Subject: Riding simulator for dressage schools

Hello,

We supply riding schools and equestrian colleges, and want a mechanical riding simulator: a life-size horse without legs, facing a screen. Pupils should practise seat, leg and rein aids on it before they go near a live horse. We expect to sell 40 a year.

It must carry a 100 kg rider in walk, trot and canter. Trot needs at least 60 mm of rise at 125 beats a minute; canter needs 75 mm fore and aft at 95 strides. The body should lean 2.5 degrees each way, the neck bend 15 degrees each way for no more than 70 N on one rein, and the head nod 20 degrees. Pupils will sometimes pull 150 N on each rein. Plan for 8,000 hours.

It stands in indoor arenas and classrooms, with dust and children about. Everything must come through a 700 mm door, in sections if need be, and fit 4 m of floor under a 2.8 m ceiling. Keep it below 600 kg. Schools have one 230 V socket, so rate it at 2.4 kW. We can drill four anchor holes in the floor, 16 x 100 mm. People will step on the base: allow 1,000 N on one foot.

It takes a normal 17.5 inch dressage saddle and our 43 inch display (970 x 560 x 50 mm, VESA 400 x 200, M8). Crushing gaps follow ISO 13854 and the emergency stop ISO 13850.

Parts and labour should stay under 14,000 euros. Our workshop does metal and plastics work. It has no room for wet resin, and we can't spend more than a few thousand euros on the tool for any one outer panel.

Regards,
Product manager, riding school equipment

**Design reasoning**

## What a rider does to the machine

I aim for 70 mm of seat rise at 142 beats a minute (14.8 rad/s), so that the brief's trot isn't the limit.

- **Trot, bottom of the stride:** 100 x (9.81 + 0.035 x 14.8² x (1 - 40/240)) = 1.62 kN on the saddle. I use 1.65 kN.
- **Whole moving load:** about 110 kg of horse, by estimate, plus the rider: 210 x 16.2 = 3.4 kN.
- **Mounting by one stirrup**, 378 mm off centre: 981 x 0.378 = 371 N m of roll.
- **Reins:** 150 N each.

## One motor for two movements

| Option | What it takes at that trot | Verdict |
|---|---|---|
| Six-actuator platform | 0.035 x 14.8 = 0.52 m/s under 3.4 kN; six servo drives | Too dear for 14,000 euros |
| Two cranks, a servo motor on each | The second axis needs a geared servo for about 65 N m | Works, but pays for a second drive |
| Two cranks, one motor, clutch-brake between them | One inverter and one belt | Chosen |

The lift crank sits low at the rear. The surge crank is 600 mm ahead and 320 mm higher. Both throw 40 mm. Three pairs of links carry the moving frame: 240 mm connecting rods, 600 mm level links and 730 mm sloping links. In trot the brake holds the surge crank, and the seat rises 70 mm. In canter the clutch takes it along 45 degrees late, and the seat moves 85 mm fore and aft.

| Axis | Needs | Has |
|---|---|---|
| Lift | 210 x 9.81 x 0.035 = 72 N m for weight; about 100 at peak, estimated | 1.5 kW at 1,420 rpm through a 10:1 worm: 90 N m, 135 for short times |
| Surge | about 65 N m at peak, estimated | 150 N m clutch and brake |
| Lean, rider 100 mm off centre | 165 N m / 0.29 x 0.0155 = 8.8 N m | 9 N m, 20 at peak |

The lift worm can run backwards, so the motor has a spring brake: 16 x 10 = 160 N m at the crank. When the clutch slips, the belt pulls 150 / 0.0637 = 2.4 kN; it is rated for 3.5.

With the rider 100 mm off centre, one connecting rod takes about 2.1 kN. With the belt's pull, the 35 mm lift shaft then bends at about (2,130 x 58 + 2,400 x 40) / 4,209 = 52 MPa; tripled for its key seat, that is 156 of the 250 MPa or so that turning C45 bears. A 6004 bearing (9.4 kN) lasts (9.4 / 2.13)³ million turns, about 10,000 hours at that load.

Plate thickness varies, so it must not set the bearings' positions. Each bearing's lip is measured from the link's inner face, and a tie faced to length sets those faces 372 mm apart.

## Leaning through a small crank

A gearmotor directly on the lean shaft would have to hold 371 N m while someone mounts. A 15.5 mm crank, a rod and a 290 mm lever cut that to 20 N m, and give 3 degrees each way. The worm holds the lean without power. But a jolt can double those 20 N m as someone climbs on, or off after a power cut, and a gearbox chosen for the drive's peak of 20 N m would have nothing left for it. So I order one of 100:1 that holds 40 N m at standstill, wherever its crank has stopped. That leaves nothing over, so the jolt has to be measured first.

## A neck that answers the reins

Neck and poll have no motors; the rider moves them. The neck swings 18 degrees each way on two ball bearings. Two springs of 3.5 N/mm at 75 mm centre it: 2 x 3.5 x 75² = 39 N m a radian, of which the neck's weight takes part. I estimate 60 N of rein at the stop. The head nods 25 degrees against one spring. Rotary dampers slow both pivots and rubber buffers end their travel. Potentiometers read the angles, and a 200 N load cell carries each bit ring.

## A horse's skin without resin or costly moulds

Laminating is out, and injection tools for panels this large exceed the limit at 40 a year. I form ABS sheet over one-sided tools, with 3 degrees of draft. The body is four panels on plywood ribs, parted under the saddle.

| Pieces | Material | Process |
|---|---|---|
| Pedestal, plinth, stand | S235 tube 50 x 50 x 5 | sawn, jig-drilled, welded, powder-coated |
| Moving frame | S235 tube 40 x 40 x 4 | the same |
| Links | S355 plate, 12 mm | laser-cut, bored, zinc-plated |
| Cranks | C45 plate, 20 mm | laser-cut, bored, slit |
| Shafts, crank pins | C45 | turned, ground |
| Body, neck and head shells | ABS, 5, 4 and 3 mm | thermoformed, routed |
| Neck covers, leg pads | soft PVC, 1.5 mm | thermoformed, routed |
| Ribs, deck | plywood, 12 mm | laser-cut |
| Base panels | ABS, 6 mm | laser-cut; the pedestal's end panels bent hot |
| Lids over the drive | S235, 2 mm | laser-cut, zinc-plated |

Motor, reducer, clutch, belt, bearing blocks, sensors, saddle and bridle are bought.

## Hands near a moving belly

At chest and rump the hard rim is laid out to stay 120 mm from the pedestal, an arm's gap, and rubber flaps narrow the opening. Along the flanks a horse's shape leaves no such room. The rim stands 59 mm from the side panel upright and about 27 mm at full lean. That is enough for a finger but not for a hand, so a safety edge under each rim opens the stop circuit before the hard rim arrives.

The lean closes this gap by 32 mm, so its speed has to suit the edge, which I reckon has 10 mm of rubber left when its contacts open. With the lean crank at 75 rpm the rim would reach 32 x 7.85 = 250 mm/s, and cover 15 mm in the 60 ms that I allow for relay and contactor. At 15 rpm it reaches 32 x 1.57 = 50 mm/s: 3 mm in that time, and 4 more if the motor coasts for two turns, 7 in all. The edge's two 2 mm walls leave only 6 to give, so the lean motor needs a brake. The horse then takes two seconds to lean from one side to the other.

The pendant's mushroom button, the shoulder's red button, both edges and the key share a two-channel safety relay. Opening it drops the clutch and lean motor at once; the lift ramps down, then its torque is cut and its brake closes.

## Wiring, assembly and service

Most of the electrics lie on a tray in the plinth, behind a side panel. One loom climbs the sloping link, tied at both pivots where movement is least, then follows the lean shaft.

Assembly starts with the pedestal, then lift shaft, surge shaft and belt, then moving frame and links. The cradle, plinth and stand follow. The body is bonded aside and lowered on; neck and head follow, then covers and tack. Clutch and belt tension are reached behind a side panel. A hatch under the saddle mat opens the front lean bearing.

## Check against the brief

- **Rider, 100 kg:** to be tested. The lift shaft and link bearings worked out above hold it; a load test must prove the rest of the load path.
- **Trot and canter:** met in stroke and speed, 70 mm at 142 beats against 60 at 125, and 85 mm at up to 105 strides against 75 at 95. The peak torques are estimates, to be tested with a rider's weight. Walk isn't shown: its stroke and the motor's cooling have to be worked out.
- **Lean, neck, nod:** met, 3, 18 and 25 degrees against 2.5, 15 and 20. The 70 N rein limit is to be tested.
- **Rein pull:** to be tested along the whole neck. The load cells are rated for 200 N against 150.
- **8,000 hours:** link bearings about 10,000; worm, belt and clutch to be tested, and fatigue in the frame's and cradle's welds to be worked out.
- **Door:** met in sections, but tight: 680 of 700 mm over the stand's foot plates, about 670 over the leg pads with the stirrups off.
- **Room:** length met, about 3.4 of 4 m with movement. Height isn't shown: a tall rider's helmet reaches about 2.66 of 2.8 m seated, and how far rising trot lifts it has to be measured.
- **Mass:** estimates run from 450 to 505 kg; to be weighed.
- **Dust and children:** not shown. The plinth's air grilles still need a dust filter, and the flanks the brake named below.
- **Supply:** about 2.3 kW with the motor at its rating, estimated; to be measured. All peaks together come near 15 A, or 3.4 kVA, so the inverter's current limit has to be set for 2.4 kW.
- **Foot on the base:** met with a birch deck. Over the widest span, 1,000 x 550 / 4 on a 300 mm strip gives 19 MPa; birch plywood bears about 33 across its grain.
- **Anchors, display, saddle:** the first two met; 17 mm anchor holes and the VESA 400 x 200 pattern. A saddle has to be tried on the back.
- **Crushing gaps:** missed along the flanks, about 27 mm where a hand needs 100. The safety edges have to make up for it, and how far the machine runs on after they open is to be tested. The lean, which closes this gap, is geared down to 15 rpm for it: by estimate the rim runs on 7 mm and the edge gives only 6, a miss until the lean motor has a brake.
- **Emergency stop:** to be tested. ISO 13850 asks for performance level c at least, which has to be worked out.
- **Cost:** not costed; parts, labour and each outer panel's tool have to be priced. The single motor, the unpowered neck and the one-sided tools serve it.

Trade-offs, of which the first stays open:

- Changing the endless belt means propping the horse and taking off the left links and unbolting the left blocks. About 110 kg hangs over the fitter's hands, so the machine needs two steel props that bolt between pedestal and moving frame before a link comes off. That need is missed: their size, their bolt holes and a place that leaves the belt its way out have to be worked out.
- The surge crank has no motor of its own, so its phase is trimmed by easing the clutch.
- In a held lean the neck droops about 5 degrees, by estimate, and the program must subtract that.

The model that follows still lacks the props and the lean motor's brake. I won't release it until they are in, because they keep fitters and bystanders from being hurt.

design.py (build123d, millimetres) builds the pieces and their assembly, and ends with product, the parts list, where each made piece names the folder of its shop programs. Part 1 of 7:

FILE: design.py
"""Interactive a legless horse on a crank linkage, over a pedestal, facing a screen.

x points forward from the pedestal's front face, y to the horse's left, z up from the floor.
"""

import math
from functools import cache

from build123d import *


UP, DOWN, FORE, AFT, LEFT, RIGHT = (0, 0, 1), (0, 0, -1), (1, 0, 0), (-1, 0, 0), (0, 1, 0), (0, -1, 0)
SIDES = (1, -1)
STANDING = (Align.CENTER, Align.CENTER, Align.MIN)
HANGING = (Align.CENTER, Align.CENTER, Align.MAX)
LEAD_IN = 0.5
PLAY = 0.04  # taken off every shaft that slides into its bore
CLEAR = {3: 3.4, 4: 4.5, 5: 5.5, 6: 6.6, 8: 9, 10: 11}

# ---- Pedestal and plinth
PEDESTAL_LENGTH, PEDESTAL_HALF, PANEL_FOOT, PEDESTAL_TOP = 1000, 225, 70, 890
FLARE_Z, FLARE_ANGLE, FLARE_RADIUS = 510, 15, 200
PANEL = 6
TUBE, TUBE_WALL, TUBE_CORNER = 50, 5, 7.5  # frame tube
FRAME_HALF = PEDESTAL_HALF - PANEL
POST_Y = FRAME_HALF - TUBE / 2
FRONT_POST_X = -PANEL - TUBE / 2
REAR_POST_X = -PEDESTAL_LENGTH - FRONT_POST_X
RAIL_LENGTH = FRONT_POST_X - REAR_POST_X - TUBE
CROSS_LENGTH = 2 * POST_Y - TUBE
POST_TOP, LOW_RAIL_Z, UPRIGHT_TOP = 795, 175, 1065
TOP_RAIL, STAY_X, STAY_TOP, STAY_TIP = (1120, 12, 40), 130, 600, 20  # they back the side panels
LID_Z, LID_ENDS, LID_SCREWS_X = POST_TOP + TOP_RAIL[2], (80, -127, -690, -1080), (30, -80, -150, -400, -650, -740, -1030)
LID_SLOT_X, FINGER_GAP, LOOM_NOTCH_Y = -850, 25, 82
REAR_PANEL_TOP = 840  # level with the lids, so that the lean drive keeps an arm's 120 from it
POST_SCREW_Z, LUG_SCREW_Z, RAIL_SCREW_X = (LOW_RAIL_Z, 452), 690, 230
LUG_THICK, LUG_HIGH, LUG_SCREW_X = 20, 40, 24
FRAME_BOLT_Y, LOOM_SCREW_Y = 45, 78
PAN, PAN_SCREW_X = 2, 380
SHEET, SHEET_BEND = 2, 2  # folded guards and their inside radius
FOOT_PLATE, ANCHOR_REACH, ANCHOR_HOLE = 10, 75, 17
PANEL_HOLE = 6.6  # round an M5 screw, so that a panel fits a welded frame
CASTOR_HIGH, CASTOR_WHEEL, CASTOR_FORK, CASTOR_PLATE, CASTOR_HOLES = 102, 80, 4, (100, 85), (80, 60)
PLINTH_TOP, PLINTH_SEAM, DECK = 380, 950, 12
PLINTH_RAIL_Z = (130, PLINTH_TOP - DECK - TUBE / 2)
PLINTH_POST_X = (TUBE / 2 - PANEL, PLINTH_SEAM - TUBE / 2)
PLINTH_MIDDLE = sum(PLINTH_POST_X) / 2
PLINTH_SCREW_X, DECK_SCREW_Y, TRAY_SCREW_X = 152, 150, 380
STAND_X, STAND_Y, STAND_TOP = 1615, 300, 1715
STAND_BAR_Z = (*PLINTH_RAIL_Z, STAND_TOP - TUBE / 2 - 10)
STAND_BOLT_Z, STAND_CABLE_Z, CABLE_HOLE = (1565, 1665), (250, 1420), 24
MAST_FOOT, MAST_HEAD = 1484, 2120  # a plug caps each sawn end
SPLAY_RUN = STAND_X - TUBE / 2 - PLINTH_SEAM
SPLAY_LENGTH = math.hypot(SPLAY_RUN, STAND_Y - POST_Y)
SPLAY_ANGLE = math.degrees(math.atan2(STAND_Y - POST_Y, SPLAY_RUN))
SPLAY_SIDE_SCREWS, SPLAY_TOP_SCREWS = (35, 325, 615), (60, 590)
SCREEN, SCREEN_TILT, SCREEN_EDGE = (560, 970, 50), 25, (1570, 1722)
VESA, VESA_PLATE = (200, 400), (260, 650, 4)  # VESA MIS-F 400 x 200
SERVICE_HOLE, SERVICE_HOLES = 45, [(100, 285), (205, 285), (470, 250)]
GRILLE, GRILLE_THICK, GRILLE_SLOT, GRILLE_PITCH = 65, 3, 5, 9
VENT_Z, VENT_SLOT, VENT_PITCH, VENTS = 240, (90, 6), 16, 12
FAN, FAN_DEEP, FAN_HOLES, FAN_SLOTS, FAN_SLOT_PITCH = 120, 25, 105, 9, 11
INLET_AT, INLET_CUT, INLET_SCREWS = (-130, 240), (34, 58), 46
PENDANT, PENDANT_Z, PENDANT_FOOT, MUSHROOM, MUSHROOM_RISE = (68, 68, 53), 1050, 6, 40, 39  # the instructor's emergency stop
PENDANT_GLAND, PENDANT_COIL, PENDANT_TURNS, PENDANT_PITCH = 26, 18, 35, 6  # its coiled lead reaches the horse's flank

# ---- Main drive: a lift crank and a surge crank
# In trot the seat rises 70 and moves 46 along; in canter the surge crank runs 45 degrees late, and it rises 51 and moves 85.
THROW, CRANK_SPAN, CRANK_RISE = 40, 600, 320
SLOPE_LINK, TOP_AXLE_Z = 730, 1250
LIFT_Z, BEARER_Y, PAD, SHIM = 380, 136, 20, 1.4
BIG_BLOCK = dict(bore=35, high=47.6, foot=(167, 48, 18), bolts=127, slot=(21, 17), top=93, body=33, ring=(46.1, 42.9, 17.5))  # UCP207
SMALL_BLOCK = dict(bore=25, high=36.5, foot=(140, 38, 15), bolts=105, slot=(18, 13), top=71, body=24, ring=(33.7, 34.1, 14.3))  # UCP205
GRUB_FROM_END = 3.6
UPRIGHT_X = FRONT_POST_X - TUBE
SURGE_X, SURGE_Z = UPRIGHT_X - TUBE / 2 - PAD - SHIM - BIG_BLOCK["high"], LIFT_Z + CRANK_RISE
LIFT_X = SURGE_X - CRANK_SPAN
BEARER_Z = LIFT_Z - BIG_BLOCK["high"] - SHIM - PAD - TUBE / 2
KNEE_Z, CONNECTING_ROD = SURGE_Z - THROW, 240
ROD_TOP_Z = LIFT_Z - THROW + CONNECTING_ROD
SLOPE_AXLE_Z = TOP_AXLE_Z - math.sqrt(SLOPE_LINK**2 - (UPRIGHT_X - LIFT_X) ** 2)
SURGE_PAD_Z = (450, 970)  # foot and top of the pads on the uprights
SHAFT, SHAFT_END = 35, 30
CRANK_Y, CRANK_THICK, CRANK_HUB, CRANK_EYE, FLAG_REACH, FLAG_WIDE = 164, 20, 32, 24, 70, 20
CRANK_EAR, CRANK_SLIT, PINCH_SEAT, PINCH_Y, PINCH_THREAD = 42, 2, 25, 29, 26
END_KEY, HUB_KEY = (8, 7, 16, 4), (10, 8, 45, 5)  # DIN 6885: width, height, length, depth in the shaft
BEARING, BEARING_SEAT = (20, 42, 12), 41.98  # 6004: bore, outside, width; its seat is N7
AXLE, COLLAR = 25, 4
SPOT_FACE, SPOT_DEEP = 27, 1  # the seat of a crank pin's collar
LINK_THICK, LINK_WIDE, LINK_LIP, LINK_BORE = 12, 64, 2, 36
BEARING_Y = CRANK_Y + CRANK_THICK + COLLAR  # all links run in one plane on each side
ROD_TIE, LINK_TIE = 160, 250
BELT_PITCH, BELT_WIDE, BELT_Y, PULLEY_TEETH = 8, 30, 88, 50
BELT_BACK, BELT_LAND, BELT_TOOTH = 1.55, 0.69, ((2.9, 0), (2.1, 2.2), (0.95, 3.15))
PULLEY_R = PULLEY_TEETH * BELT_PITCH / (2 * math.pi)
PULLEY_HUB, PULLEY_HUB_Y = 76, 60
PULLEY_GRUB_Y = PULLEY_HUB_Y + 6
WORM_DROP, WORM_RATIO, MOTOR_FLANGE_X, MOTOR_LENGTH, MOTOR_COWL = 75, 10, 112, 348, 135
MOTOR_FLANGE, MOTOR_BOLT_CIRCLE = 140, 115  # IEC 90, B14
REDUCER_FOOT, REDUCER_HOLES, REDUCER_FLANGE = LIFT_Z - BEARER_Z + TUBE / 2, (120, 90), 10
BED_THICK, BELT_TAKE_UP = 10, 9
JACK_LUG, JACK_GAP, JACK_SCREW = (30, 45, 12), 12, 40
BLOCK_WASHER = (22, 40, 6)  # narrow along the slot, so that the block slides all of the belt's take-up
NUT_PLATE = (26, 22, 10)
CLUTCH_SLEEVE, CLUTCH_KEY_Y, CLUTCH_GRUB_Y = 50, -35, -79
PROXIMITY_GAP, PROXIMITY_DROP, BRACKET = 2, 95, (135, 30, 4)
ENCODER_Y, ENCODER_RIM, ENCODER_HUB, ENCODER_GRUB = -109, (81, 10), (56, 18), 14  # diameter and width of rim and hub
READER, READER_GAP, READER_SCREWS = (36, 14, 25), 0.5, 26

# ---- Moving frame, cradle and lean drive
CARRIER_TUBE, CARRIER_WALL, CARRIER_CORNER, CARRIER_Y = 40, 4, 6, 140
LEAN_BLOCK_X, LEAN_PAD, BRACE_RUN = (-1020, -220), 15, 330
LEAN_Z = TOP_AXLE_Z + CARRIER_TUBE / 2 + LEAN_PAD + SMALL_BLOCK["high"]
LEAN_SHAFT, HANGER_THICK, HANGER_WIDE, HANGER_GAP = 25, 15, 50, 30
LEAN_SHIM = (35, 0.7)  # DIN 988, a pack behind each spacer, chosen at fitting to suit the welded and coated cradle
LEAN_SPACER = (32, HANGER_GAP - SMALL_BLOCK["ring"][1] + SMALL_BLOCK["ring"][2] - LEAN_SHIM[1])  # outside, length
LEAN_LEVER, LEAN_THROW, LEAN_ROD, LEAN_CRANK_THICK = 290, 15.5, 66, 12  # it leans 3 degrees each way
LEAN_MOTOR_Y, LEAN_MOTOR_Z = LEAN_ROD, LEAN_Z - LEAN_LEVER
ROD_BALL, BALL_WASHER = 12, 1.6
LEAN_ROD_X = LEAN_BLOCK_X[0] - HANGER_GAP + BALL_WASHER + ROD_BALL / 2
LEAN_CRANK_X = LEAN_ROD_X + ROD_BALL / 2 + BALL_WASHER
LEAN_PLATE_X, LEAN_PLATE, LEAN_BOLT_R = LEAN_CRANK_X + LEAN_CRANK_THICK + 2.2, 6, 37.5
GUARD_Y, GUARD_FOOT, GUARD_STANDOFF, GUARD_INSET, GUARD_GAP = (-60, 120), LEAN_MOTOR_Z - 42, 50, 13, 1
SPINE, SPINE_Z, SPINE_TAIL = 60, 1410, -1070
RIB_X, RIB_THICK, RIB_DEEP, RIB_FOOT = (-950, -700, -520, -380), 12, 40, 800
WING, WING_Z, WING_WAYS = (70, 260, 10), SPINE_Z - SPINE / 2, (1, -1, 1, 1)  # each wing reaches fore or aft of its rib
CLEAT, CLEAT_WALL, CLEAT_LONG, CLEAT_BOLTS, CLEAT_BOLT_Z = 40, 5, 80, 50, 25
BODY_BOLT_Y, BODY_BOLT_OUT, BODY_BOLT_HOLE = 80, 22, 25
CLEATED = list(zip(RIB_X, WING_WAYS))[1::2]  # the two ribs under the ends of the saddle
POT_SPAN, POT_STANDOFF, POT_PLATE, POT_LUG, POT_STUB = 68, 40, 2, 6, 12
POT_SHAFT, POT_SPIGOT, COUPLING, COUPLING_GRUB = 6, 11, (19, 25), 5

# ---- Neck and poll
NECK_ROOT, NECK_SLANT, NECK_SWING = (145, 1390), 20, 18  # the pivot stands steep, well ahead of the rider's hands
POLL, POLL_NOD, SOCKET_R = (565, 1785), 25, 162
NECK = Location((NECK_ROOT[0], 0, NECK_ROOT[1]), (0, -NECK_SLANT, 0))  # z along the neck's pivot, x up the neck
NECK_POST_BACK, NECK_POST_ENDS, NECK_LUG, GUSSET, GUSSET_TOP, GUSSET_TIP = 95, (-180, 105), 12, 6, -125, 25
YOKE_ARM, YOKE_HALF, YOKE_HUB, YOKE_FRONT, YOKE_WEB, YOKE_WIDE = 10, 80, 22, 39, 8, 80
PIVOT, BUSH, BUSH_FLANGE, DAMPER_FLAT = 15, 16, (22, 0.5), 2.5
POLL_SHIM = (21, 0.4)  # DIN 988, a pack on each side of the blade, chosen at fitting to leave 0.2 of end play between the bushes
PIVOT_BEARING, PIVOT_FLANGE, PIVOT_SHIM = (28, 7), (30.5, 1.5), (21, 1)  # F6902 and DIN 988, chosen to suit the welded yoke
NECK_LUG_GAP = YOKE_HALF + YOKE_ARM + PIVOT_SHIM[1] + PIVOT_FLANGE[1]
PIVOT_SEAT, PIVOT_RACE, PIVOT_BALL = 27.98, 21, 3.5  # the seat is N7
DIMPLE, DIMPLE_DEEP = 4.2, 1.5  # a set screw's seat in a shaft
NECK_BAR, NECK_BAR_WALL, NECK_BAR_LENGTH, NECK_BAR_TURN = 30, (2, 4), 310, 50
BLADE, BLADE_HALF, BLADE_LAP = 10, 20, 70
THROAT_BOLTS, CREST_BOLTS = (80, 130), (170, 220)
SPRING_POST, SPRING_GROOVE, SPRING_SEAT, NECK_SPRING_BACK = 12, 8, 26, 179
NECK_SPRING = dict(wire=3.6, outer=30, coils=26, free=156)
POLL_SPRING = dict(wire=3.5, outer=25, coils=23, free=126)  # its arm holds as it stretches, so the pull rises with the nod
NECK_SPRING_Y, POLL_SPRING_ENDS = 75, ((-115, 0), (-22, 82))
for spring, between_posts in ((NECK_SPRING, NECK_SPRING_BACK), (POLL_SPRING, math.dist(*POLL_SPRING_ENDS))):
    spring["hook"] = (SPRING_GROOVE + spring["wire"]) / 2 + 0.03  # from a post's axis to the middle of the wire
    spring["fitted"] = between_posts + 2 * spring["hook"]
BUFFER, BUFFER_HIGH, NECK_STOP_R, POLL_STOP_R = 20, 12, 60, 70
CHEEK, CHEEK_BOLT_R, CHEEK_BOLT_ANGLES, POLL_POT_ANGLE, POLL_STUB = 6, 62, (25, -35), 120, 16

# ---- The horse's skin. A rib runs across the side view: x, z of one end, x, z of the other,
# the half width near each end, and how far each end is rounded, in hundredths of the rib.
HORSE_RIBS = [
    (-1453, 1094, -1453, 1086, 3, 3, 60, 60),
    (-1448, 1212, -1443, 975, 100, 120, 58, 55),
    (-1424, 1322, -1408, 875, 170, 215, 56, 50),
    (-1362, 1400, -1342, 765, 222, 288, 54, 48),
    (-1250, 1452, -1232, 665, 272, 332, 52, 45),
    (-1100, 1495, -1090, 600, 308, 344, 48, 42),
    (-930, 1516, -930, 570, 318, 342, 46, 39),
    (-760, 1507, -760, 555, 308, 338, 48, 38),
    (-600, 1496, -580, 550, 308, 340, 52, 37),
    (-450, 1500, -390, 550, 298, 342, 56, 36),
    (-320, 1521, -190, 560, 262, 338, 62, 32),
    (-225, 1548, 10, 610, 205, 325, 62, 28),
    (-160, 1574, 195, 740, 150, 305, 58, 26),
    (-115, 1603, 285, 950, 118, 245, 54, 24),
    (-75, 1638, 294, 1135, 102, 172, 52, 22),
    (-35, 1675, 310, 1275, 94, 130, 52, 30),
    (10, 1720, 335, 1385, 90, 104, 52, 38),
    (70, 1785, 365, 1485, 88, 92, 50, 42),
    (150, 1860, 404, 1572, 88, 86, 46, 44),
    (260, 1927, 452, 1652, 90, 82, 40, 44),
    (385, 1968, 506, 1722, 88, 80, 38, 44),
    (490, 1970, 558, 1780, 74, 76, 46, 44),
    (552, 1924, 600, 1825, 48, 50, 56, 56),
]
HEAD_RIBS = [
    (680, 1392, 687, 1392, 3, 3, 60, 60),
    (642, 1400, 720, 1414, 46, 44, 40, 40),
    (610, 1436, 763, 1457, 57, 55, 22, 22),
    (603, 1495, 767, 1510, 60, 58, 20, 20),
    (580, 1548, 754, 1562, 60, 58, 22, 24),
    (556, 1602, 745, 1612, 62, 60, 22, 24),
    (522, 1642, 738, 1660, 64, 62, 18, 24),
    (460, 1682, 732, 1706, 68, 66, 12, 22),
    (421, 1745, 726, 1746, 70, 68, 10, 20),
    (418, 1816, 720, 1779, 70, 68, 10, 20),
    (450, 1880, 715, 1806, 70, 66, 10, 20),
    (508, 1919, 712, 1828, 70, 64, 12, 20),
    (575, 1925, 713, 1846, 68, 62, 20, 22),
    (636, 1921, 721, 1862, 64, 58, 30, 28),
    (686, 1933, 743, 1882, 56, 56, 38, 30),
    (730, 1948, 768, 1904, 46, 48, 42, 36),
    (764, 1950, 781, 1925, 30, 32, 50, 50),
    (777, 1943, 779, 1940, 3, 3, 60, 60),
]
# Muscles and features: x, z, the two radii, height, squareness, steepness of the edge
HORSE_SWELLS = [
    (70, 1030, 150, 190, 10, 2, 2),  # point of the shoulder
    (-60, 1300, 150, 200, 12, 2, 2),  # shoulder blade
    (-940, 1340, 120, 110, 12, 2, 2),  # hip
    (-790, 1150, 110, 260, -9, 2, 2),  # flank
    (-1190, 1060, 170, 220, 7, 2, 2),  # thigh
    (250, 1620, 110, 150, 7, 2, 2),  # neck
]
HEAD_SWELLS = [
    (520, 1800, 166, 160, 14, 8, 20),  # round cheek
    (672, 1680, 20, 42, 5, 2, 2),  # crest of the cheek
    (700, 1750, 26, 40, 20, 1.6, 2),  # brow
    (736, 1472, 33, 39, 8, 2, 8),  # nostril
    (736, 1472, 19, 24, -3, 2, 3),  # its hollow
    (690, 1860, 40, 45, 6, 2, 2),  # root of the ear
]
DRAFT = 3
# Each formed shell: first and last rib, points along and across, its outside above the skin, wall.
REAR_PANEL = (0, 9, 36, 28, 0, 5)
FRONT_PANEL = (8, 15, 28, 28, 0, 5)
NECK_SHELL = (13.5, 22, 34, 28, -1.5, 4)
HEAD_SHELL = (0, 17, 85, 40, 0, 3)
NECK_COVER = (11, 17, 30, 28, 1.55, 1.5)
BODY_SEAM_X = RIB_X[2]  # the body is four panels, parted under the saddle
KEEL, HEAD_KEEL, HEAD_BEAD, KEEL_DEEP, CEMENT = 10, 12, 4, 40, 0.1
RUMP_EDGE, BELLY_REAR, BELLY_FRONT, CHEST_EDGE = (-1500, 904), (-950, 755), (-180, 729), (275, 952)
CHEST_X, CHEST_TOP, BROW_THICK, BROW_BACK = CHEST_EDGE[0], 1127, 20, (255, 80)
BODY_OPENING, NECK_OPENING = 1470, 1560  # x + z along the two rims under the neck covers
RUMP_FLOOR_X, RUMP_FLAP_X, CHEST_FLOOR_X, CHEST_FLAP_X = (-1408, -1268), (-1290, -1180), (245, 272), (165, 264)
BATTEN_Y, BATTEN_BEAD, SKIRT = 284, 5, 3
TRIP_EDGE, TRIP_WALL, TRIP_FOOT = (20, 14), 2, 9
BELLY_SCREWS = [(100 + 285 * n, BATTEN_Y + 5.5) for n in range(3)]  # along the rim from its rear corner, and across
FLAP_SCREWS = [(486, y) for y in (-95, 0, 95)]  # along the rim from the belly, and across
COVER_LOWER = [(-175, 1592), (-64, 1453), (106, 1306), (219, 1192), (245, 1128), (345, 1128)]
COVER_UPPER = [(345, 1270), (251, 1439), (73, 1617), (-20, 1730)]
COVER_SCREWS, BROW_SCREWS_Y = [(-116, 1546), (-29, 1455), (124, 1315), (254, 1146)], (20, 72)
BUTTONS, BUTTON_HOLE = [(-62, 1365), (-44, 1315), (-27, 1265)], 22.2
LEG_PAD, LEG_PAD_CORNER, LEG_PAD_RISE, LEG_PAD_WALL, LEG_PAD_INSET = (-697, -348, 770, 1090), 25, 8, 1.5, 16
LEG_SENSORS = [(x, 935) for x in (-610, -552, -440)]
HATCH, HATCH_CORNER, HATCH_LAP, HATCH_WALL, HATCH_PLAY = (-345, -230, 1260, 1390), 10, 20, 2, 0.15  # a hand hole in the left shoulder, under the mat
AIR_BAGS, AIR_BAG_Y, AIR_BAG = (-612, -455), 72, (130, 80, 6)
PORT_Z, PORTS_Y, PORT_STEM, KEY_Z = 1100, (34, 62), 12, 1100
LAMP_Y, LAMP, LAMP_BARREL, LAMP_DEEP = 22.5, 8, 6, 16
TEE_RUN, TEE_BRANCH, TEE_BORE = 21, 10, 2
CHEST_SCREWS, CHEST_STANDOFF = ((88, 1078), (66, 985)), 50
BULKHEAD, BULKHEAD_Z, BULKHEAD_HALF = 6, (970, 1135), 110
BULKHEAD_X = CHEST_X - CHEST_STANDOFF
SENSOR_BOARD, SENSOR_BOARD_Z = (120, 70), 1030

# ---- Tack and hair. A row crosses the piece in the side view: x, z at one edge, x, z at the other; the first lies on the seam.
MAT_ROWS = [(-800, 1510, -215, 1550), (-800, 1470, -205, 1490), (-790, 1400, -195, 1410), (-780, 1310, -190, 1320), (-770, 1225, -200, 1230), (-760, 1170, -215, 1172), (-740, 1146, -235, 1146)]
CLOTH_ROWS = [(-870, 1515, -325, 1520), (-872, 1478, -300, 1478), (-875, 1400, -262, 1400), (-872, 1310, -250, 1310), (-865, 1225, -258, 1225), (-850, 1160, -275, 1160), (-825, 1128, -295, 1128), (-780, 1116, -330, 1116)]
SADDLE_ROWS = [(-770, 1508, -345, 1516), (-765, 1482, -328, 1484), (-730, 1440, -305, 1440), (-650, 1385, -288, 1385), (-618, 1310, -276, 1310), (-606, 1240, -282, 1240), (-590, 1185, -305, 1185), (-560, 1152, -345, 1152), (-505, 1138, -400, 1138)]
SEAT_ROWS = [(-792, 30, 1676, 1692), (-785, 80, 1655, 1697), (-764, 124, 1608, 1686), (-716, 146, 1560, 1645), (-645, 140, 1545, 1603), (-560, 118, 1540, 1590), (-470, 98, 1545, 1608), (-405, 88, 1565, 1642), (-362, 66, 1590, 1657), (-346, 28, 1615, 1643)]  # x, half width, underside, top
BILLETS_X, BILLET_WIDE, BILLET_END, BUCKLE_Z = (-312, -270), 26, 850, 955
BILLET_HOLE, BILLET_HOLES_Z = 4, range(880, 1060, 25)
GIRTH, GIRTH_THICK, GIRTH_SCREWS = (-342, -240, 785, 965), 5, [(-318, 810), (-264, 810)]
STIRRUP_AT, STIRRUP_WIDE, STIRRUP_HIGH = (-440, 378, 1000), 125, 140
CHEEK_STRAP = [(628, 1921), (623, 1895), (612, 1850), (608, 1785), (627, 1690), (638, 1620), (650, 1575)]
THROAT_LATCH = [(496, 1660), (516, 1680), (545, 1715), (576, 1770), (592, 1828)]
BROW_BAND = [(715, 1810), (700, 1812), (665, 1816), (625, 1819), (582, 1821)]
BIT_RING_Y, CHEEK_LOOP_ANGLE = 69.5, 118
BRIDLE_BUCKLES, THROAT_BUCKLE, THROAT_BUCKLE_TURN = [(608, 1785), (639, 1614)], (557, 1735), 29
CHEEK_WIDE, KEEPER, KEEPER_THICK, KEEPER_TURN = 18, 9, 1.5, -12
KEEPERS = [(611.5, 1759), (616.5, 1731), (633, 1668)]
REIN_ANGLE, REIN_END, REIN_WIDE, REIN_BUCKLE = 212, 90, 14, 42
HEAD_SCREWS, SHELL_POST, SHELL_POST_TIP = [(616, 1870), (647, 1585)], 10, 7  # under the bridle
BIT_RING_AT, BIT_RING, BIT_WIRE = (664, 1552), 70, 7
BIT_BEAM, BIT_WINDOW, BIT_WINDOW_CORNER = (32, 16), (40, 24), 6
BIT_CLAMP, BIT_CLAMP_GAP, BIT_CLAMP_SLOT, BIT_CLAMP_SCREWS = (34, 12, 10), 0.3, 8, 22
BIT_FLANGE, BIT_BOLTS, BIT_SLEEVE = (34, 56, 6), 40, 10
MANE_ROWS = [(480, 1966, 9), (425, 1962, 17), (355, 1947, 22), (280, 1908, 24), (195, 1840, 24), (112, 1765, 24), (58, 1672, 23), (46, 1560, 22), (52, 1440, 20), (54, 1315, 18), (62, 1195, 15), (74, 1095, 12), (80, 1030, 17), (83, 965, 8)]  # x, z, half width
MANE_ROOTS, STRAND, PLAIT_PITCH = 5.2, 17, 130
TAIL_ROOT_U = 2.1
TAIL_ROWS = [(-1462, 1343, 30, 32), (-1505, 1318, 38, 42), (-1532, 1245, 44, 52), (-1540, 1120, 50, 60), (-1538, 930, 56, 66), (-1534, 720, 58, 66), (-1526, 510, 56, 64), (-1520, 330, 50, 58), (-1516, 205, 32, 38)]  # x, z, the two radii

# ---- Electrics in the plinth
TRAY, TRAY_Z = (840, 2 * FRAME_HALF, 4), PLINTH_RAIL_Z[0] + TUBE / 2
INVERTER_AT, INVERTER, SUPPLY_AT, SUPPLY, SUPPLY_HOLES = (170, -90), (150, 110, 135), (195, 90), (230, 127, 40), (150, 50)
COMPUTER_AT, COMPUTER, RESISTOR_AT, RESISTOR = (740, -40), (210, 200, 70), (1350, 0), (365, 60, 30)
HOOD, HOOD_FLANGE, HOOD_SCREWS = (370, 114, 62), 20, (300, 136)
EYE_BUNDLE, EYE_W, EYE_T, EYE_HOLE, EYE_EYE_T = 12, 4.8, 1.3, 5.3, 1.9  # cable tie 4.8 x 200 with a screw eye, drawn round the loom
EYE_HEAD_L, EYE_HEAD_W, EYE_HEAD_H = 8, 10.6, 5.6
LOOM_ASIDE, LOOM_HIGH = EYE_BUNDLE / 2 + EYE_HEAD_H + EYE_HOLE, (EYE_BUNDLE + EYE_T + EYE_HEAD_L) / 2  # from the tie's screw
SHAFT_TIES_X, SHAFT_LOOM = (-740, -400), 8
DIN_RAIL_AT, DIN_RAIL = (415, -95), 270
CONTROL_BOARD_AT, CONTROL_BOARD, FUSE_POST = (470, 85), (160, 100), (-15.5, 20)
BOARD, BOARD_INSET, BOARD_STANDOFF = 1.6, 5, 10

CONTROL_SOCKETS = {"supply": (-66, 37), "contactor": (-41, 37), "lean": (3, 37), "clutch": (20, 37), "brake": (48, 37), "lift flag": (-62, -41), "surge flag": (-40, -41), "inverter": (-16, -41), "bus": (8, -41), "lift encoder": (34, -41), "surge encoder": (52, -28), "usb": (80.5, -4)}
SENSOR_SOCKETS = {"right legs": (-46, 29), "lean": (-31, 29), "bus": (-18.5, 29), "head": (-3.5, 29), "neck": (14, 29), "left legs": (38, 29), "key": (26.5, 29), "buttons": (44, 19)}
PRESSURE_PORTS = [(x, 12) for x in (-42, -16, 8, 31)]


# ======================================================================== Places and small features

def on(origin, z=UP, x=None):
    """The place at origin whose z and x point the given ways."""
    return Plane(origin=origin, z_dir=z, x_dir=x).location


def mirrored(place):
    """The same place on the horse's other side."""
    flip = lambda v: (v.X, -v.Y, v.Z)
    return on(flip(place.position), flip(place.z_axis.direction), flip(place.x_axis.direction))


def paired(*places):
    return [*places, *map(mirrored, places)]


def outboard(x, y, z, heading=FORE):
    """Two places, left and right, that face away from the centre plane."""
    return paired(on((x, y, z), LEFT, heading))


def sideways(y, x=0, z=0):
    """For a plate drawn in the side view: its left face lies at y."""
    return on((x, y, z), RIGHT, FORE)


def crossways(x, y=0, z=0):
    """For a plate drawn in the front view: its rear face lies at x."""
    return on((x, y, z), FORE, LEFT)


def raised(places, by):
    return [place * Pos(0, 0, by) for place in places]


def corners(long, wide):
    return [(i * long / 2, j * wide / 2) for i in SIDES for j in SIDES]


def about(centre, points):
    return [(centre[0] + x, centre[1] + y) for x, y in points]


def polar(radius, angle):
    return radius * math.cos(math.radians(angle)), radius * math.sin(math.radians(angle))


def ramp(value, start, end):
    """0 at start, easing to 1 at end."""
    t = min(max((value - start) / (end - start), 0), 1)
    return t * t * (3 - 2 * t)


def holes(d, *points):
    """Round holes in the open sketch."""
    with Locations(*points):
        Circle(d / 2, mode=Mode.SUBTRACT)


def drill(d, depth, face, *points):
    """Holes in the open part, from points on a face that looks the given way."""
    with Locations(*[on(point, face) for point in points]):
        Cylinder(d / 2, depth, align=HANGING, mode=Mode.SUBTRACT)


def bore(d, top, *points):
    """Bores through a plate, each with a lead-in at its top face."""
    with Locations(*[(x, y, top) for x, y in points]):
        CounterSinkHole(d / 2, d / 2 + LEAD_IN, top, 90)


def belted(*discs):
    """The outline that a band makes round discs (x, y, radius), given counter-clockwise."""
    runs = []
    for (ax, ay, ar), (bx, by, br) in zip(discs, discs[1:] + discs[:1]):
        turn = math.atan2(by - ay, bx - ax) - math.acos((ar - br) / math.hypot(bx - ax, by - ay))
        runs.append([(x + r * math.cos(turn), y + r * math.sin(turn)) for x, y, r in ((ax, ay, ar), (bx, by, br))])
    with BuildSketch() as outline:
        with BuildLine():
            for run, following in zip(runs, runs[1:] + runs[:1]):
                line = Line(*run)
                if math.dist(run[1], following[0]) > 1e-6:
                    TangentArc(run[1], following[0], tangent=line % 1)
        make_face()
    return outline.sketch


def turned(*profile):
    """A round piece from its half outline of (radius, z)."""
    with BuildPart() as piece:
        with BuildSketch(Plane.XZ):
            Polygon(*profile, align=None)
        revolve(axis=Axis.Z)
    return piece.part


def channel(wide, deep, flange=0):
    """The section of a folded sheet, by its outside: its back lies on y = 0, and flanges turn outward at its mouth."""
    outer = SHEET_BEND + SHEET
    with BuildSketch() as section:
        for inset, mode in ((0, Mode.ADD), (SHEET, Mode.SUBTRACT)):
            with Locations((0, inset)):
                RectangleRounded(wide - 2 * inset, 2 * deep, outer - inset, align=(Align.CENTER, Align.MIN), mode=mode)
        Rectangle(wide, deep - outer * bool(flange), align=(Align.CENTER, Align.MIN), mode=Mode.INTERSECT)
        if flange:
            with BuildSketch(mode=Mode.PRIVATE) as lip:
                for inset, mode in ((0, Mode.ADD), (SHEET, Mode.SUBTRACT)):
                    with Locations((wide / 2 - SHEET + inset, deep - inset)):
                        RectangleRounded(2 * flange, deep, outer - inset, align=(Align.MIN, Align.MAX), mode=mode)
                with Locations((0, deep)):
                    Rectangle(wide + 2 * flange, outer, align=(Align.CENTER, Align.MAX), mode=Mode.INTERSECT)
            add(lip.sketch)
            mirror(lip.sketch, about=Plane.YZ)
    return section.sketch


def tube(length, along, size=TUBE, wall=TUBE_WALL, corner=TUBE_CORNER, centred=False, mitres=(0, 0)):
    """Square tube along a plane's normal; a mitre slants the cut toward the plane's x."""
    start, spare = -length / 2 * centred, size * any(mitres)
    with BuildPart() as bar:
        with BuildSketch(along.offset(start - spare)):
            RectangleRounded(size, size, corner)
            RectangleRounded(size - 2 * wall, size - 2 * wall, corner - wall, mode=Mode.SUBTRACT)
        extrude(amount=length + 2 * spare)
        if spare:
            for at, mitre, keep in zip((start, start + length), mitres, (Keep.TOP, Keep.BOTTOM)):
                split(bisect_by=Plane(along.z_dir * at, z_dir=along.z_dir - along.x_dir * math.tan(math.radians(mitre))), keep=keep)
    return bar.part


def carrier_tube(length, along, **cuts):
    return tube(length, along, CARRIER_TUBE, CARRIER_WALL, CARRIER_CORNER, **cuts)


# ======================================================================== The skin

def smooth(rows):
    """A curve of even curvature through the rows, as a function of the row's number."""
    net = [list(row) for row in rows]
    for _ in range(24):
        for i in range(1, len(rows) - 1):
            net[i] = [(6 * r - a - b) / 4 for r, a, b in zip(rows[i], net[i - 1], net[i + 1])]
    net = [[2 * a - b for a, b in zip(*net[:2])], *net, [2 * b - a for a, b in zip(*net[-2:])]]

    def at(u):
        i = max(min(int(u), len(rows) - 2), 0)
        t = u - i
        shares = ((1 - t) ** 3, 3 * t**3 - 6 * t * t + 4, -3 * t**3 + 3 * t * t + 3 * t + 1, t**3)
        return [sum(s * v for s, v in zip(shares, column)) / 6 for column in zip(*net[i:i + 4])]

    return cache(at)


def steps(start, end, count):
    return [start + (end - start) * i / count for i in range(count + 1)]


def root(f, a, b):
    """Where f changes its sign between a and b."""
    rising = f(a) < 0
    for _ in range(22):
        a, b = ((a + b) / 2, b) if (f((a + b) / 2) < 0) == rising else (a, (a + b) / 2)
    return (a + b) / 2


class Skin:
    """The left half of a sculpted form: u counts its ribs, and v runs along a rib from 0 to 1."""

    def __init__(self, ribs, swells):
        self.rib, self.swells, self.last = smooth(ribs), swells, len(ribs) - 1

    def bare(self, u, v):
        ax, az, bx, bz, wide_a, wide_b, round_a, round_b = self.rib(u)
        t = (1 - math.cos(math.pi * v)) / 2
        x, z = ax + (bx - ax) * t, az + (bz - az) * t
        wide = wide_a + (wide_b - wide_a) * ramp(t, 0, 1)
        for cx, cz, rx, rz, high, square, steep in self.swells:
            wide += high * math.exp(-((abs((x - cx) / rx) ** square + abs((z - cz) / rz) ** square) ** (steep / square)))
        edge = lambda q: math.sqrt(1 - math.exp(-2 * q - q * q - q**3))
        y = math.copysign(wide * edge(100 * t / round_a) * edge(100 * (1 - t) / round_b), v * (1 - v))
        lean = math.tan(math.radians(DRAFT)) * y * (1 - 2 * t) / math.hypot(bx - ax, bz - az)
        return x + (bx - ax) * lean, y, z + (bz - az) * lean

    def normal(self, u, v):
        along = [a - b for a, b in zip(self.bare(u + 0.01, v), self.bare(u - 0.01, v))]
        across = [a - b for a, b in zip(self.bare(u, v + 0.002), self.bare(u, v - 0.002))]
        return Vector(*along).cross(Vector(*across)).normalized()

    def point(self, u, v, lift=0):
        """The point that stands lift above the skin."""
        return Vector(*self.bare(u, v)) + self.normal(u, v) * lift if lift else Vector(*self.bare(u, v))

    def net(self, first, last, along, across, lift):
        return [[self.point(u, v, lift) for v in steps(0, 1, across)] for u in steps(first, last, along)]

    @cache
    def find(self, x, z):
        """u and v of the point that lies at x, z in the side view."""
        def side_of_rib(u):
            ax, az, bx, bz = self.rib(u)[:4]
            return (bx - ax) * (z - az) - (bz - az) * (x - ax)

        miss = lambda u, v: math.dist(self.bare(u, v)[::2], (x, z))
        spans = [(u, u + 0.5) for u in steps(0, self.last - 0.5, 2 * self.last - 1) if side_of_rib(u) * side_of_rib(u + 0.5) <= 0]
        found = []
        for u in (root(side_of_rib, *span) for span in spans):
            ax, az, bx, bz = self.rib(u)[:4]
            short = lambda v: (self.bare(u, v)[0] - x) * (bx - ax) + (self.bare(u, v)[2] - z) * (bz - az)
            found.append((u, 0 if short(0) >= 0 else 1 if short(1) <= 0 else root(short, 0, 1)))
        return min(found, key=lambda uv: miss(*uv))

    def place(self, u, v, lift=0):
        """A place square to the skin, with its x along the skin and forward."""
        normal = self.normal(u, v)
        return on(self.point(u, v, lift), normal, Vector(FORE) - normal * normal.X)

    def seat(self, x, z, lift=0):
        return self.place(*self.find(x, z), lift)

    def beside_seam(self, u, end, y):
        """v of the point on rib u that lies y from the centre plane, at the rib's end 0 or 1."""
        return root(lambda v: self.bare(u, v)[1] - y, end, 0.5)

    def cut_along(self, gap, us, v0, v1, lift=0):
        """One point on each rib of us, where gap(point) is 0."""
        return [self.point(u, root(lambda v: gap(self.point(u, v, lift)), v0, v1), lift) for u in us]

    def cut_across(self, gap, vs, u0, u1, lift=0):
        """One point for each of vs, where gap(point) is 0."""
        return [self.point(root(lambda u: gap(self.point(u, v, lift)), u0, u1), v, lift) for v in vs]


HORSE, HEAD = Skin(HORSE_RIBS, HORSE_SWELLS), Skin(HEAD_RIBS, HEAD_SWELLS)


def sheet_through(net):
    lines = [Edge.make_spline(list(row), parameters=list(range(len(row)))) for row in zip(*net)]
    return Shell.make_loft([Wire([line]) for line in lines]).face()


def slab(outer_net, inner_net):
    """The solid between two nets of points."""
    outer, inner = sheet_through(outer_net), sheet_through(inner_net)
    rims = [Face.make_surface_from_curves(a, b) for a, b in zip(outer.edges(), inner.edges())]
    return Solid(Shell([outer, inner, *rims])).fix()


def skin_slab(skin, sizes):
    *span, lift, wall = sizes
    return slab(skin.net(*span, lift), skin.net(*span, lift - wall))


def trim(outline, seam):
    """Keeps of the open part what lies inside a side-view outline, and left of the seam."""
    with BuildSketch(Plane.XZ.offset(-seam)) as keep:
        add(outline)
    extrude(keep.sketch, amount=400, dir=LEFT, mode=Mode.INTERSECT)


def pierce(d, *places):
    """Holes through a shell, square to its skin."""
    with Locations(*places):
        Cylinder(d / 2, 18, mode=Mode.SUBTRACT)


def polygon(*points):
    with BuildSketch() as outline:
        with BuildLine():
            Polyline(*points, close=True)
        make_face()
    return outline.sketch


def other_side(piece):
    with BuildPart() as twin:
        mirror(piece, about=Plane.XZ)
    return twin.part


def lofted(sections):
    """Hair, cloth or leather through closed rows of points, with a crease from row to row."""
    sides = Shell.make_loft([Wire.make_polygon(row) for row in sections])
    ends = [Face.make_surface_from_curves(Edge.make_line(row[i], row[i + 1]), Edge.make_line(row[-1 - i], row[-2 - i])) for row in (sections[0], sections[-1]) for i in range(len(row) // 2 - 1)]
    with BuildPart() as soft:
        add(Solid(Shell([*sides.faces(), *ends])).fix())
    return soft.part


def drape(skin, rows, under, over, along, across):
    """Soft goods laid over both sides of a skin. under and over give the lift from the skin's point
    and from how far across (0 to 1) and how far from the seam (0 to 1) it lies."""
    half = [(*skin.find(*row[:2]), *skin.find(*row[2:])) for row in rows]
    seam = round(half[0][1])
    edges = smooth([(a, 2 * seam - b, c, 2 * seam - d) for a, b, c, d in half[:0:-1]] + [(half[0][0], seam, half[0][2], seam)] + half[1:])

    def point(down, s, lift):
        u0, v0, u1, v1 = edges((1 + abs(down)) * (len(rows) - 1))
        u, v = u0 + (u1 - u0) * s, v0 + (v1 - v0) * s
        p = skin.point(u, v, lift(skin.point(u, v), s, abs(down)))
        return Vector(p.X, math.copysign(p.Y, down), p.Z)

    return lofted([[point(down, s, over) for s in steps(0, 1, across)] + [point(down, s, under) for s in steps(1, 0, across)] for down in steps(-1, 1, 2 * along + 1)])


def band(path, wide):
    """Rows for a strap along a side-view path."""
    rows = []
    for i, (x, z) in enumerate(path):
        (ax, az), (bx, bz) = path[max(i - 1, 0)], path[min(i + 1, len(path) - 1)]
        k = wide / 2 / math.hypot(bx - ax, bz - az)
        rows.append((x + (bz - az) * k, z - (bx - ax) * k, x - (bz - az) * k, z + (bx - ax) * k))
    return rows


# ======================================================================== Pedestal, plinth and screen stand

REAR_POST_FOOT = CASTOR_HIGH + FOOT_PLATE
JACK_HIGH = PAD + SHIM + BIG_BLOCK["foot"][2] / 2
FLARE_SLOPE = math.tan(math.radians(FLARE_ANGLE))
FLARE_TANGENT = FLARE_RADIUS * math.tan(math.radians(FLARE_ANGLE / 2))
LUG_REACH = (LUG_SCREW_Z - FLARE_Z) * FLARE_SLOPE + PANEL - PANEL / math.cos(math.radians(FLARE_ANGLE))
LUG_Y = FRAME_HALF - LUG_THICK / 2
FLARE_OUT = (math.cos(math.radians(FLARE_ANGLE)), 0, -math.sin(math.radians(FLARE_ANGLE)))
PLINTH_POST_FOOT = PLINTH_RAIL_Z[0] - TUBE / 2
PLINTH_RAIL = PLINTH_POST_X[1] - PLINTH_POST_X[0] - TUBE
PLINTH_SIDE_HOLES = [(x, z) for x in (*PLINTH_POST_X, *(PLINTH_MIDDLE + s * PLINTH_SCREW_X for s in SIDES)) for z in PLINTH_RAIL_Z]
PLINTH_TOP_HOLES = about((PLINTH_MIDDLE, 0), corners(2 * PLINTH_SCREW_X, 2 * POST_Y)) + [(PLINTH_POST_X[1], s * DECK_SCREW_Y) for s in SIDES]
SIDE_HOLES = [
    *[(x, z) for x in (REAR_POST_X, FRONT_POST_X) for z in POST_SCREW_Z],
    *[(-PEDESTAL_LENGTH / 2 + i * RAIL_SCREW_X, LOW_RAIL_Z) for i in (-1, 0, 1)],
    *[(-PEDESTAL_LENGTH / 2 + s * (PEDESTAL_LENGTH / 2 - PANEL + LUG_SCREW_X), LUG_SCREW_Z) for s in SIDES],
]
SPLAY = Location((PLINTH_SEAM, POST_Y, 0), (0, 0, SPLAY_ANGLE))  # x runs along the left splayed rails
SPLAY_TOP_HOLES = [(p.X, s * p.Y) for p in ((SPLAY * Pos(x, 0, 0)).position for x in SPLAY_TOP_SCREWS) for s in SIDES]
STAND_END_X = STAND_X + TUBE / 2
TOP_RAIL_Y = FRAME_HALF - TOP_RAIL[1] / 2
LID_HOLES = [(x, s * TOP_RAIL_Y) for x in LID_SCREWS_X for s in SIDES]
SCREEN_BACK = on((SCREEN_EDGE[0], 0, SCREEN_EDGE[1]), (math.cos(math.radians(SCREEN_TILT)), 0, math.sin(math.radians(SCREEN_TILT))), LEFT) * Pos(0, SCREEN[0] / 2, SCREEN[2])


def corner_post(foot):
    with BuildPart() as post:
        add(tube(POST_TOP - foot, Plane.XY))
        drill(5, TUBE_WALL, FORE, *[(TUBE / 2, 0, z - foot) for z in POST_SCREW_Z])
        drill(5, TUBE_WALL, LEFT, *[(0, TUBE / 2, z - foot) for z in POST_SCREW_Z])
    return post.part


def make_front_post():
    return corner_post(FOOT_PLATE)


def make_rear_post():
    return corner_post(REAR_POST_FOOT)


def make_pedestal_rail():
    with BuildPart() as rail:
        add(tube(RAIL_LENGTH, Plane.YZ, centred=True))
        drill(5, TUBE_WALL, LEFT, *[(i * RAIL_SCREW_X, TUBE / 2, 0) for i in (-1, 0, 1)])
        drill(5, TUBE_WALL, UP, *[(s * PAN_SCREW_X, 0, TUBE / 2) for s in SIDES])
    return rail.part


def make_cross_member():
    with BuildPart() as member:
        add(tube(CROSS_LENGTH, Plane.ZX, centred=True))
        drill(CLEAR[10], TUBE, FORE, *[(TUBE / 2, s * FRAME_BOLT_Y, 0) for s in SIDES])
        drill(5, TUBE_WALL, AFT, *[(-TUBE / 2, s * LOOM_SCREW_Y, 0) for s in SIDES])  # for cable ties and earth tags
        drill(5, TUBE_WALL, UP, *[(0, i * DECK_SCREW_Y, TUBE / 2) for i in (-1, 0, 1)])
    return member.part


def make_upright():
    foot = BEARER_Z + TUBE / 2
    with BuildPart() as upright:
        add(tube(UPRIGHT_TOP - foot, Plane.XY))
        drill(AXLE, TUBE, LEFT, (0, TUBE / 2, SLOPE_AXLE_Z - foot))
    return upright.part


def make_top_rail():
    """Lies on the posts, behind a side panel's upper edge, and carries the lids"""
    with BuildPart() as rail:
        Box(*TOP_RAIL)
        drill(5, 14, UP, *[(x + PEDESTAL_LENGTH / 2, 0, TOP_RAIL[2] / 2) for x in LID_SCREWS_X])
    return rail.part


def make_panel_stay():
    """Stands on edge behind a side panel, and keeps it 12 off the links' screws; drawn in the front view"""
    face, foot = BEARER_Y + TUBE / 2, BEARER_Z - TUBE / 2
    with BuildPart() as stay:
        with BuildSketch():
            Polygon((face, foot), (FRAME_HALF, foot), (FRAME_HALF, STAY_TOP), (FRAME_HALF - STAY_TIP, STAY_TOP), (face, foot + TUBE), align=None)
        extrude(amount=PANEL)
    return stay.part


def lid(n, *notches):
    """One of the three plates that guard the cranks and the belt from above. A notch is its x from and to, and its y from and to."""
    front, rear = LID_ENDS[n] - 0.5, LID_ENDS[n + 1] + 0.5
    with BuildPart() as plate:
        with BuildSketch():
            with Locations(((front + rear) / 2, 0)):
                RectangleRounded(front - rear, 2 * FRAME_HALF - 1, 3)
            for x0, x1, y0, y1 in notches:
                with Locations(((x0 + x1) / 2, (y0 + y1) / 2)):
                    RectangleRounded(abs(x1 - x0), abs(y1 - y0), 3, mode=Mode.SUBTRACT)
            holes(CLEAR[5], *[hole for hole in LID_HOLES if rear < hole[0] < front])
        extrude(amount=PAN)
    return plate.part


def make_front_lid():
    """Notched for the uprights and their pads, and on the right for the loom"""
    x, inner, outer = (UPRIGHT_X - TUBE, UPRIGHT_X + TUBE / 2 + 3), BEARER_Y - TUBE / 2 - 3, BEARER_Y + TUBE / 2 + 3
    return lid(0, (*x, inner, outer), (*x, -LOOM_NOTCH_Y, -outer))


def make_middle_lid():
    """It stays on: clutch, belt and jack screws are reached from the side, where the panel swings out at its foot and drops clear of the belly"""
    return lid(1)


def make_rear_lid():
    """Its slots keep a finger's gap round the moving frame's posts, wherever they swing"""
    half = CARRIER_TUBE / 2 + FINGER_GAP
    return lid(2, *[(LID_SLOT_X, LID_ENDS[2] + TUBE, s * CARRIER_Y - half, s * CARRIER_Y + half) for s in SIDES])


def bearing_pad(block, wide, thick, thread, ends=()):
    """As long as the block's foot, unless its ends are given."""
    start, end = ends or (-block["foot"][0] / 2, block["foot"][0] / 2)
    with BuildPart() as pad:
        with BuildSketch():
            with Locations(((start + end) / 2, 0)):
                RectangleRounded(end - start, wide, 3)
            holes(thread, *[(s * block["bolts"] / 2, 0) for s in SIDES])
        extrude(amount=thick)
    return pad.part


def crank_pad(*ends):
    """On the right side, its inner edge carries an encoder's reader."""
    with BuildPart() as pad:
        add(bearing_pad(BIG_BLOCK, TUBE, PAD, 12, ends))
        drill(4, 12, LEFT, *[(s * READER_SCREWS / 2, TUBE / 2, PAD / 2) for s in SIDES])
    return pad.part


def make_bearing_pad():
    return crank_pad()


def make_surge_pad():
    """Welded along both edges, it backs the upright where the sloping link bends it, and ends where that is slight."""
    return crank_pad(*[z - SURGE_Z for z in SURGE_PAD_Z])


def make_block_washer():
    with BuildPart() as plate:
        with BuildSketch():
            RectangleRounded(*BLOCK_WASHER[:2], 3)
            holes(13, (0, 0))
        extrude(amount=BLOCK_WASHER[2])
    return plate.part

def make_shim():
    """Peeled at fitting, until the shaft lies in line with its reducer or clutch."""
    return bearing_pad(BIG_BLOCK, BIG_BLOCK["foot"][1], SHIM, BIG_BLOCK["slot"][1])


def make_reducer_bed():
    """The reducer slides in these slots, and the lift shaft's blocks in their own, to tension the belt."""
    with BuildPart() as bed:
        with BuildSketch():
            RectangleRounded(REDUCER_HOLES[0] + 40, 2 * BEARER_Y + TUBE / 2, 8)
            with Locations(*corners(*REDUCER_HOLES)):
                SlotCenterToCenter(BELT_TAKE_UP, CLEAR[10], mode=Mode.SUBTRACT)
        extrude(amount=BED_THICK)
    return bed.part


def make_nut_plate():
    """Lies in a corner of the reducer's foot, where it cannot turn: the belt is set with one spanner, from below."""
    with BuildPart() as plate:
        with BuildSketch():
            RectangleRounded(*NUT_PLATE[:2], 3)
            holes(10, (0, 0))
        extrude(amount=NUT_PLATE[2])
    return plate.part


def make_jack_lug():
    """Its screw pushes a block of the lift shaft aft, until the belt is tight."""
    wide, high, thick = JACK_LUG
    with BuildPart() as lug:
        with BuildSketch():
            RectangleRounded(wide, high, 1.5, align=(Align.CENTER, Align.MIN))
            holes(10, (0, JACK_HIGH))
        extrude(amount=thick)
    return lug.part


def vents(at, count=VENTS, pitch=VENT_PITCH):
    """A row of slots in the open sketch, too narrow for a finger."""
    with Locations(at), GridLocations(pitch, 0, count, 1):
        SlotOverall(*VENT_SLOT, rotation=90, mode=Mode.SUBTRACT)


def make_floor_pan():
    """Guards the drive from below, and lets in the motor's air"""
    with BuildPart() as pan:
        with BuildSketch():
            RectangleRounded(RAIL_LENGTH - 2, 2 * FRAME_HALF - 2, 5)
            holes(PANEL_HOLE, *corners(2 * PAN_SCREW_X, 2 * POST_Y))
            vents((RAIL_LENGTH / 4, 0), count=2 * VENTS)
        extrude(amount=PAN)
    return pan.part


def make_castor_plate():
    with BuildPart() as plate:
        with BuildSketch():
            RectangleRounded(*CASTOR_PLATE, 5)
            holes(8, *corners(*CASTOR_HOLES))
        extrude(amount=FOOT_PLATE)
    return plate.part


def make_foot_plate():
    """Under a post; its hole takes a floor anchor of 16 x 100."""
    with BuildPart() as plate:
        with BuildSketch():
            with Locations((ANCHOR_REACH / 2 - 5, 0)):
                RectangleRounded(ANCHOR_REACH + TUBE + 20, TUBE + 30, 10)
            holes(ANCHOR_HOLE, (ANCHOR_REACH, 0))
        extrude(amount=FOOT_PLATE)
    return plate.part


def make_flare_lug():
    half = LUG_HIGH / 2
    with BuildPart() as lug:
        with BuildSketch(Plane.XZ.offset(-LUG_THICK / 2)):
            Polygon((0, -half), (LUG_REACH - half * FLARE_SLOPE, -half), (LUG_REACH + half * FLARE_SLOPE, half), (0, half), align=None)
            holes(5, (LUG_SCREW_X, 0))
        extrude(amount=LUG_THICK)
        drill(5, 14, FLARE_OUT, (LUG_REACH, 0, 0))
    return lug.part


def make_sensor_bracket():
    """Holds a proximity sensor under a crank."""
    long, wide, thick = BRACKET
    with BuildPart() as bracket:
        with BuildSketch():
            with Locations((long / 2 - 20, wide / 2)):
                RectangleRounded(long, wide, 3)
            holes(12.5, (0, CRANK_Y + CRANK_THICK / 2 - BEARER_Y - TUBE / 2))
        extrude(amount=thick)
    return bracket.part


def make_plinth_post():
    with BuildPart() as post:
        add(tube(PLINTH_TOP - DECK - PLINTH_POST_FOOT, Plane.XY))
        drill(5, TUBE_WALL, LEFT, *[(0, TUBE / 2, z - PLINTH_POST_FOOT) for z in PLINTH_RAIL_Z])
    return post.part


def make_plinth_rail():
    with BuildPart() as rail:
        add(tube(PLINTH_RAIL, Plane.YZ, centred=True))
        drill(5, TUBE_WALL, LEFT, *[(s * PLINTH_SCREW_X, TUBE / 2, 0) for s in SIDES])
        drill(5, TUBE_WALL, UP, *[(s * x, 0, TUBE / 2) for x in (PLINTH_SCREW_X, TRAY_SCREW_X) for s in SIDES])
    return rail.part


def make_splayed_rail():
    with BuildPart() as rail:
        add(tube(SPLAY_LENGTH, Plane.YZ, mitres=(SPLAY_ANGLE, SPLAY_ANGLE)))
        drill(5, TUBE_WALL, LEFT, *[(x, TUBE / 2, 0) for x in SPLAY_SIDE_SCREWS])
        drill(5, TUBE, UP, *[(x, 0, TUBE / 2) for x in SPLAY_TOP_SCREWS])
    return rail.part


def make_stand_post():
    with BuildPart() as post:
        add(tube(STAND_TOP - FOOT_PLATE, Plane.XY))
        drill(5, TUBE, FORE, *[(TUBE / 2, 0, z - FOOT_PLATE) for z in PLINTH_RAIL_Z])
        drill(CLEAR[10], TUBE, FORE, *[(TUBE / 2, 0, z - FOOT_PLATE) for z in STAND_BOLT_Z])
        drill(CABLE_HOLE, TUBE_WALL, RIGHT, *[(0, -TUBE / 2, z - FOOT_PLATE) for z in STAND_CABLE_Z])
    return post.part


def make_stand_bar():
    return tube(2 * STAND_Y - TUBE, Plane.ZX, centred=True)


def make_screen_mast():
    with BuildPart() as mast:
        add(tube(MAST_HEAD - MAST_FOOT, Plane.XY))
        drill(CLEAR[10], TUBE, FORE, *[(TUBE / 2, 0, z - MAST_FOOT) for z in STAND_BOLT_Z])
    return mast.part


def make_screen_wedge():
    low, high = [(SCREEN_BACK * Pos(0, s * (VESA_PLATE[0] / 2 - 15), VESA_PLATE[2])).position for s in (-1, 1)]
    with BuildPart() as wedge:
        with BuildSketch():
            Polygon((low.X, low.Z), (STAND_END_X, low.Z), (STAND_END_X, high.Z), (high.X, high.Z), align=None)
            holes(90, ((low.X + high.X) / 4 + STAND_END_X / 2, (low.Z + 2 * high.Z) / 3))
        extrude(amount=PANEL)
    return wedge.part


def make_screen_plate():
    with BuildPart() as plate:
        with BuildSketch():
            RectangleRounded(VESA_PLATE[1], VESA_PLATE[0], 15)
            RectangleRounded(VESA[1] - 100, VESA[0] - 60, 20, mode=Mode.SUBTRACT)  # the screen's sockets lie behind it
            holes(CLEAR[8], *corners(*VESA[::-1]))
        extrude(amount=VESA_PLATE[2])
    return plate.part


def flare_line(foot, head=PEDESTAL_TOP, inset=0):
    """The pedestal's front end from foot upward, inset from the outside, in the open line."""
    rise = Vector(polar(1, 90 - FLARE_ANGLE))
    inward = Vector(-rise.Y, rise.X) * inset
    start, end = Vector(-inset, FLARE_Z - FLARE_TANGENT), Vector(0, FLARE_Z) + rise * FLARE_TANGENT + inward
    top = Vector((head - FLARE_Z) * FLARE_SLOPE, head) + inward
    Line((-inset, foot), start)
    TangentArc(start, end, tangent=(0, 1))
    Line(end, top)
    return top


def make_side_panel():
    middle = -PEDESTAL_LENGTH / 2
    with BuildPart() as panel:
        with BuildSketch():
            with BuildLine():
                top = flare_line(PANEL_FOOT)
                Polyline(top, (middle, PEDESTAL_TOP), (middle, PANEL_FOOT), (0, PANEL_FOOT))
            make_face()
            mirror(about=Plane.YZ.offset(middle))
            holes(PANEL_HOLE, *SIDE_HOLES)
        extrude(amount=PANEL)
    return panel.part
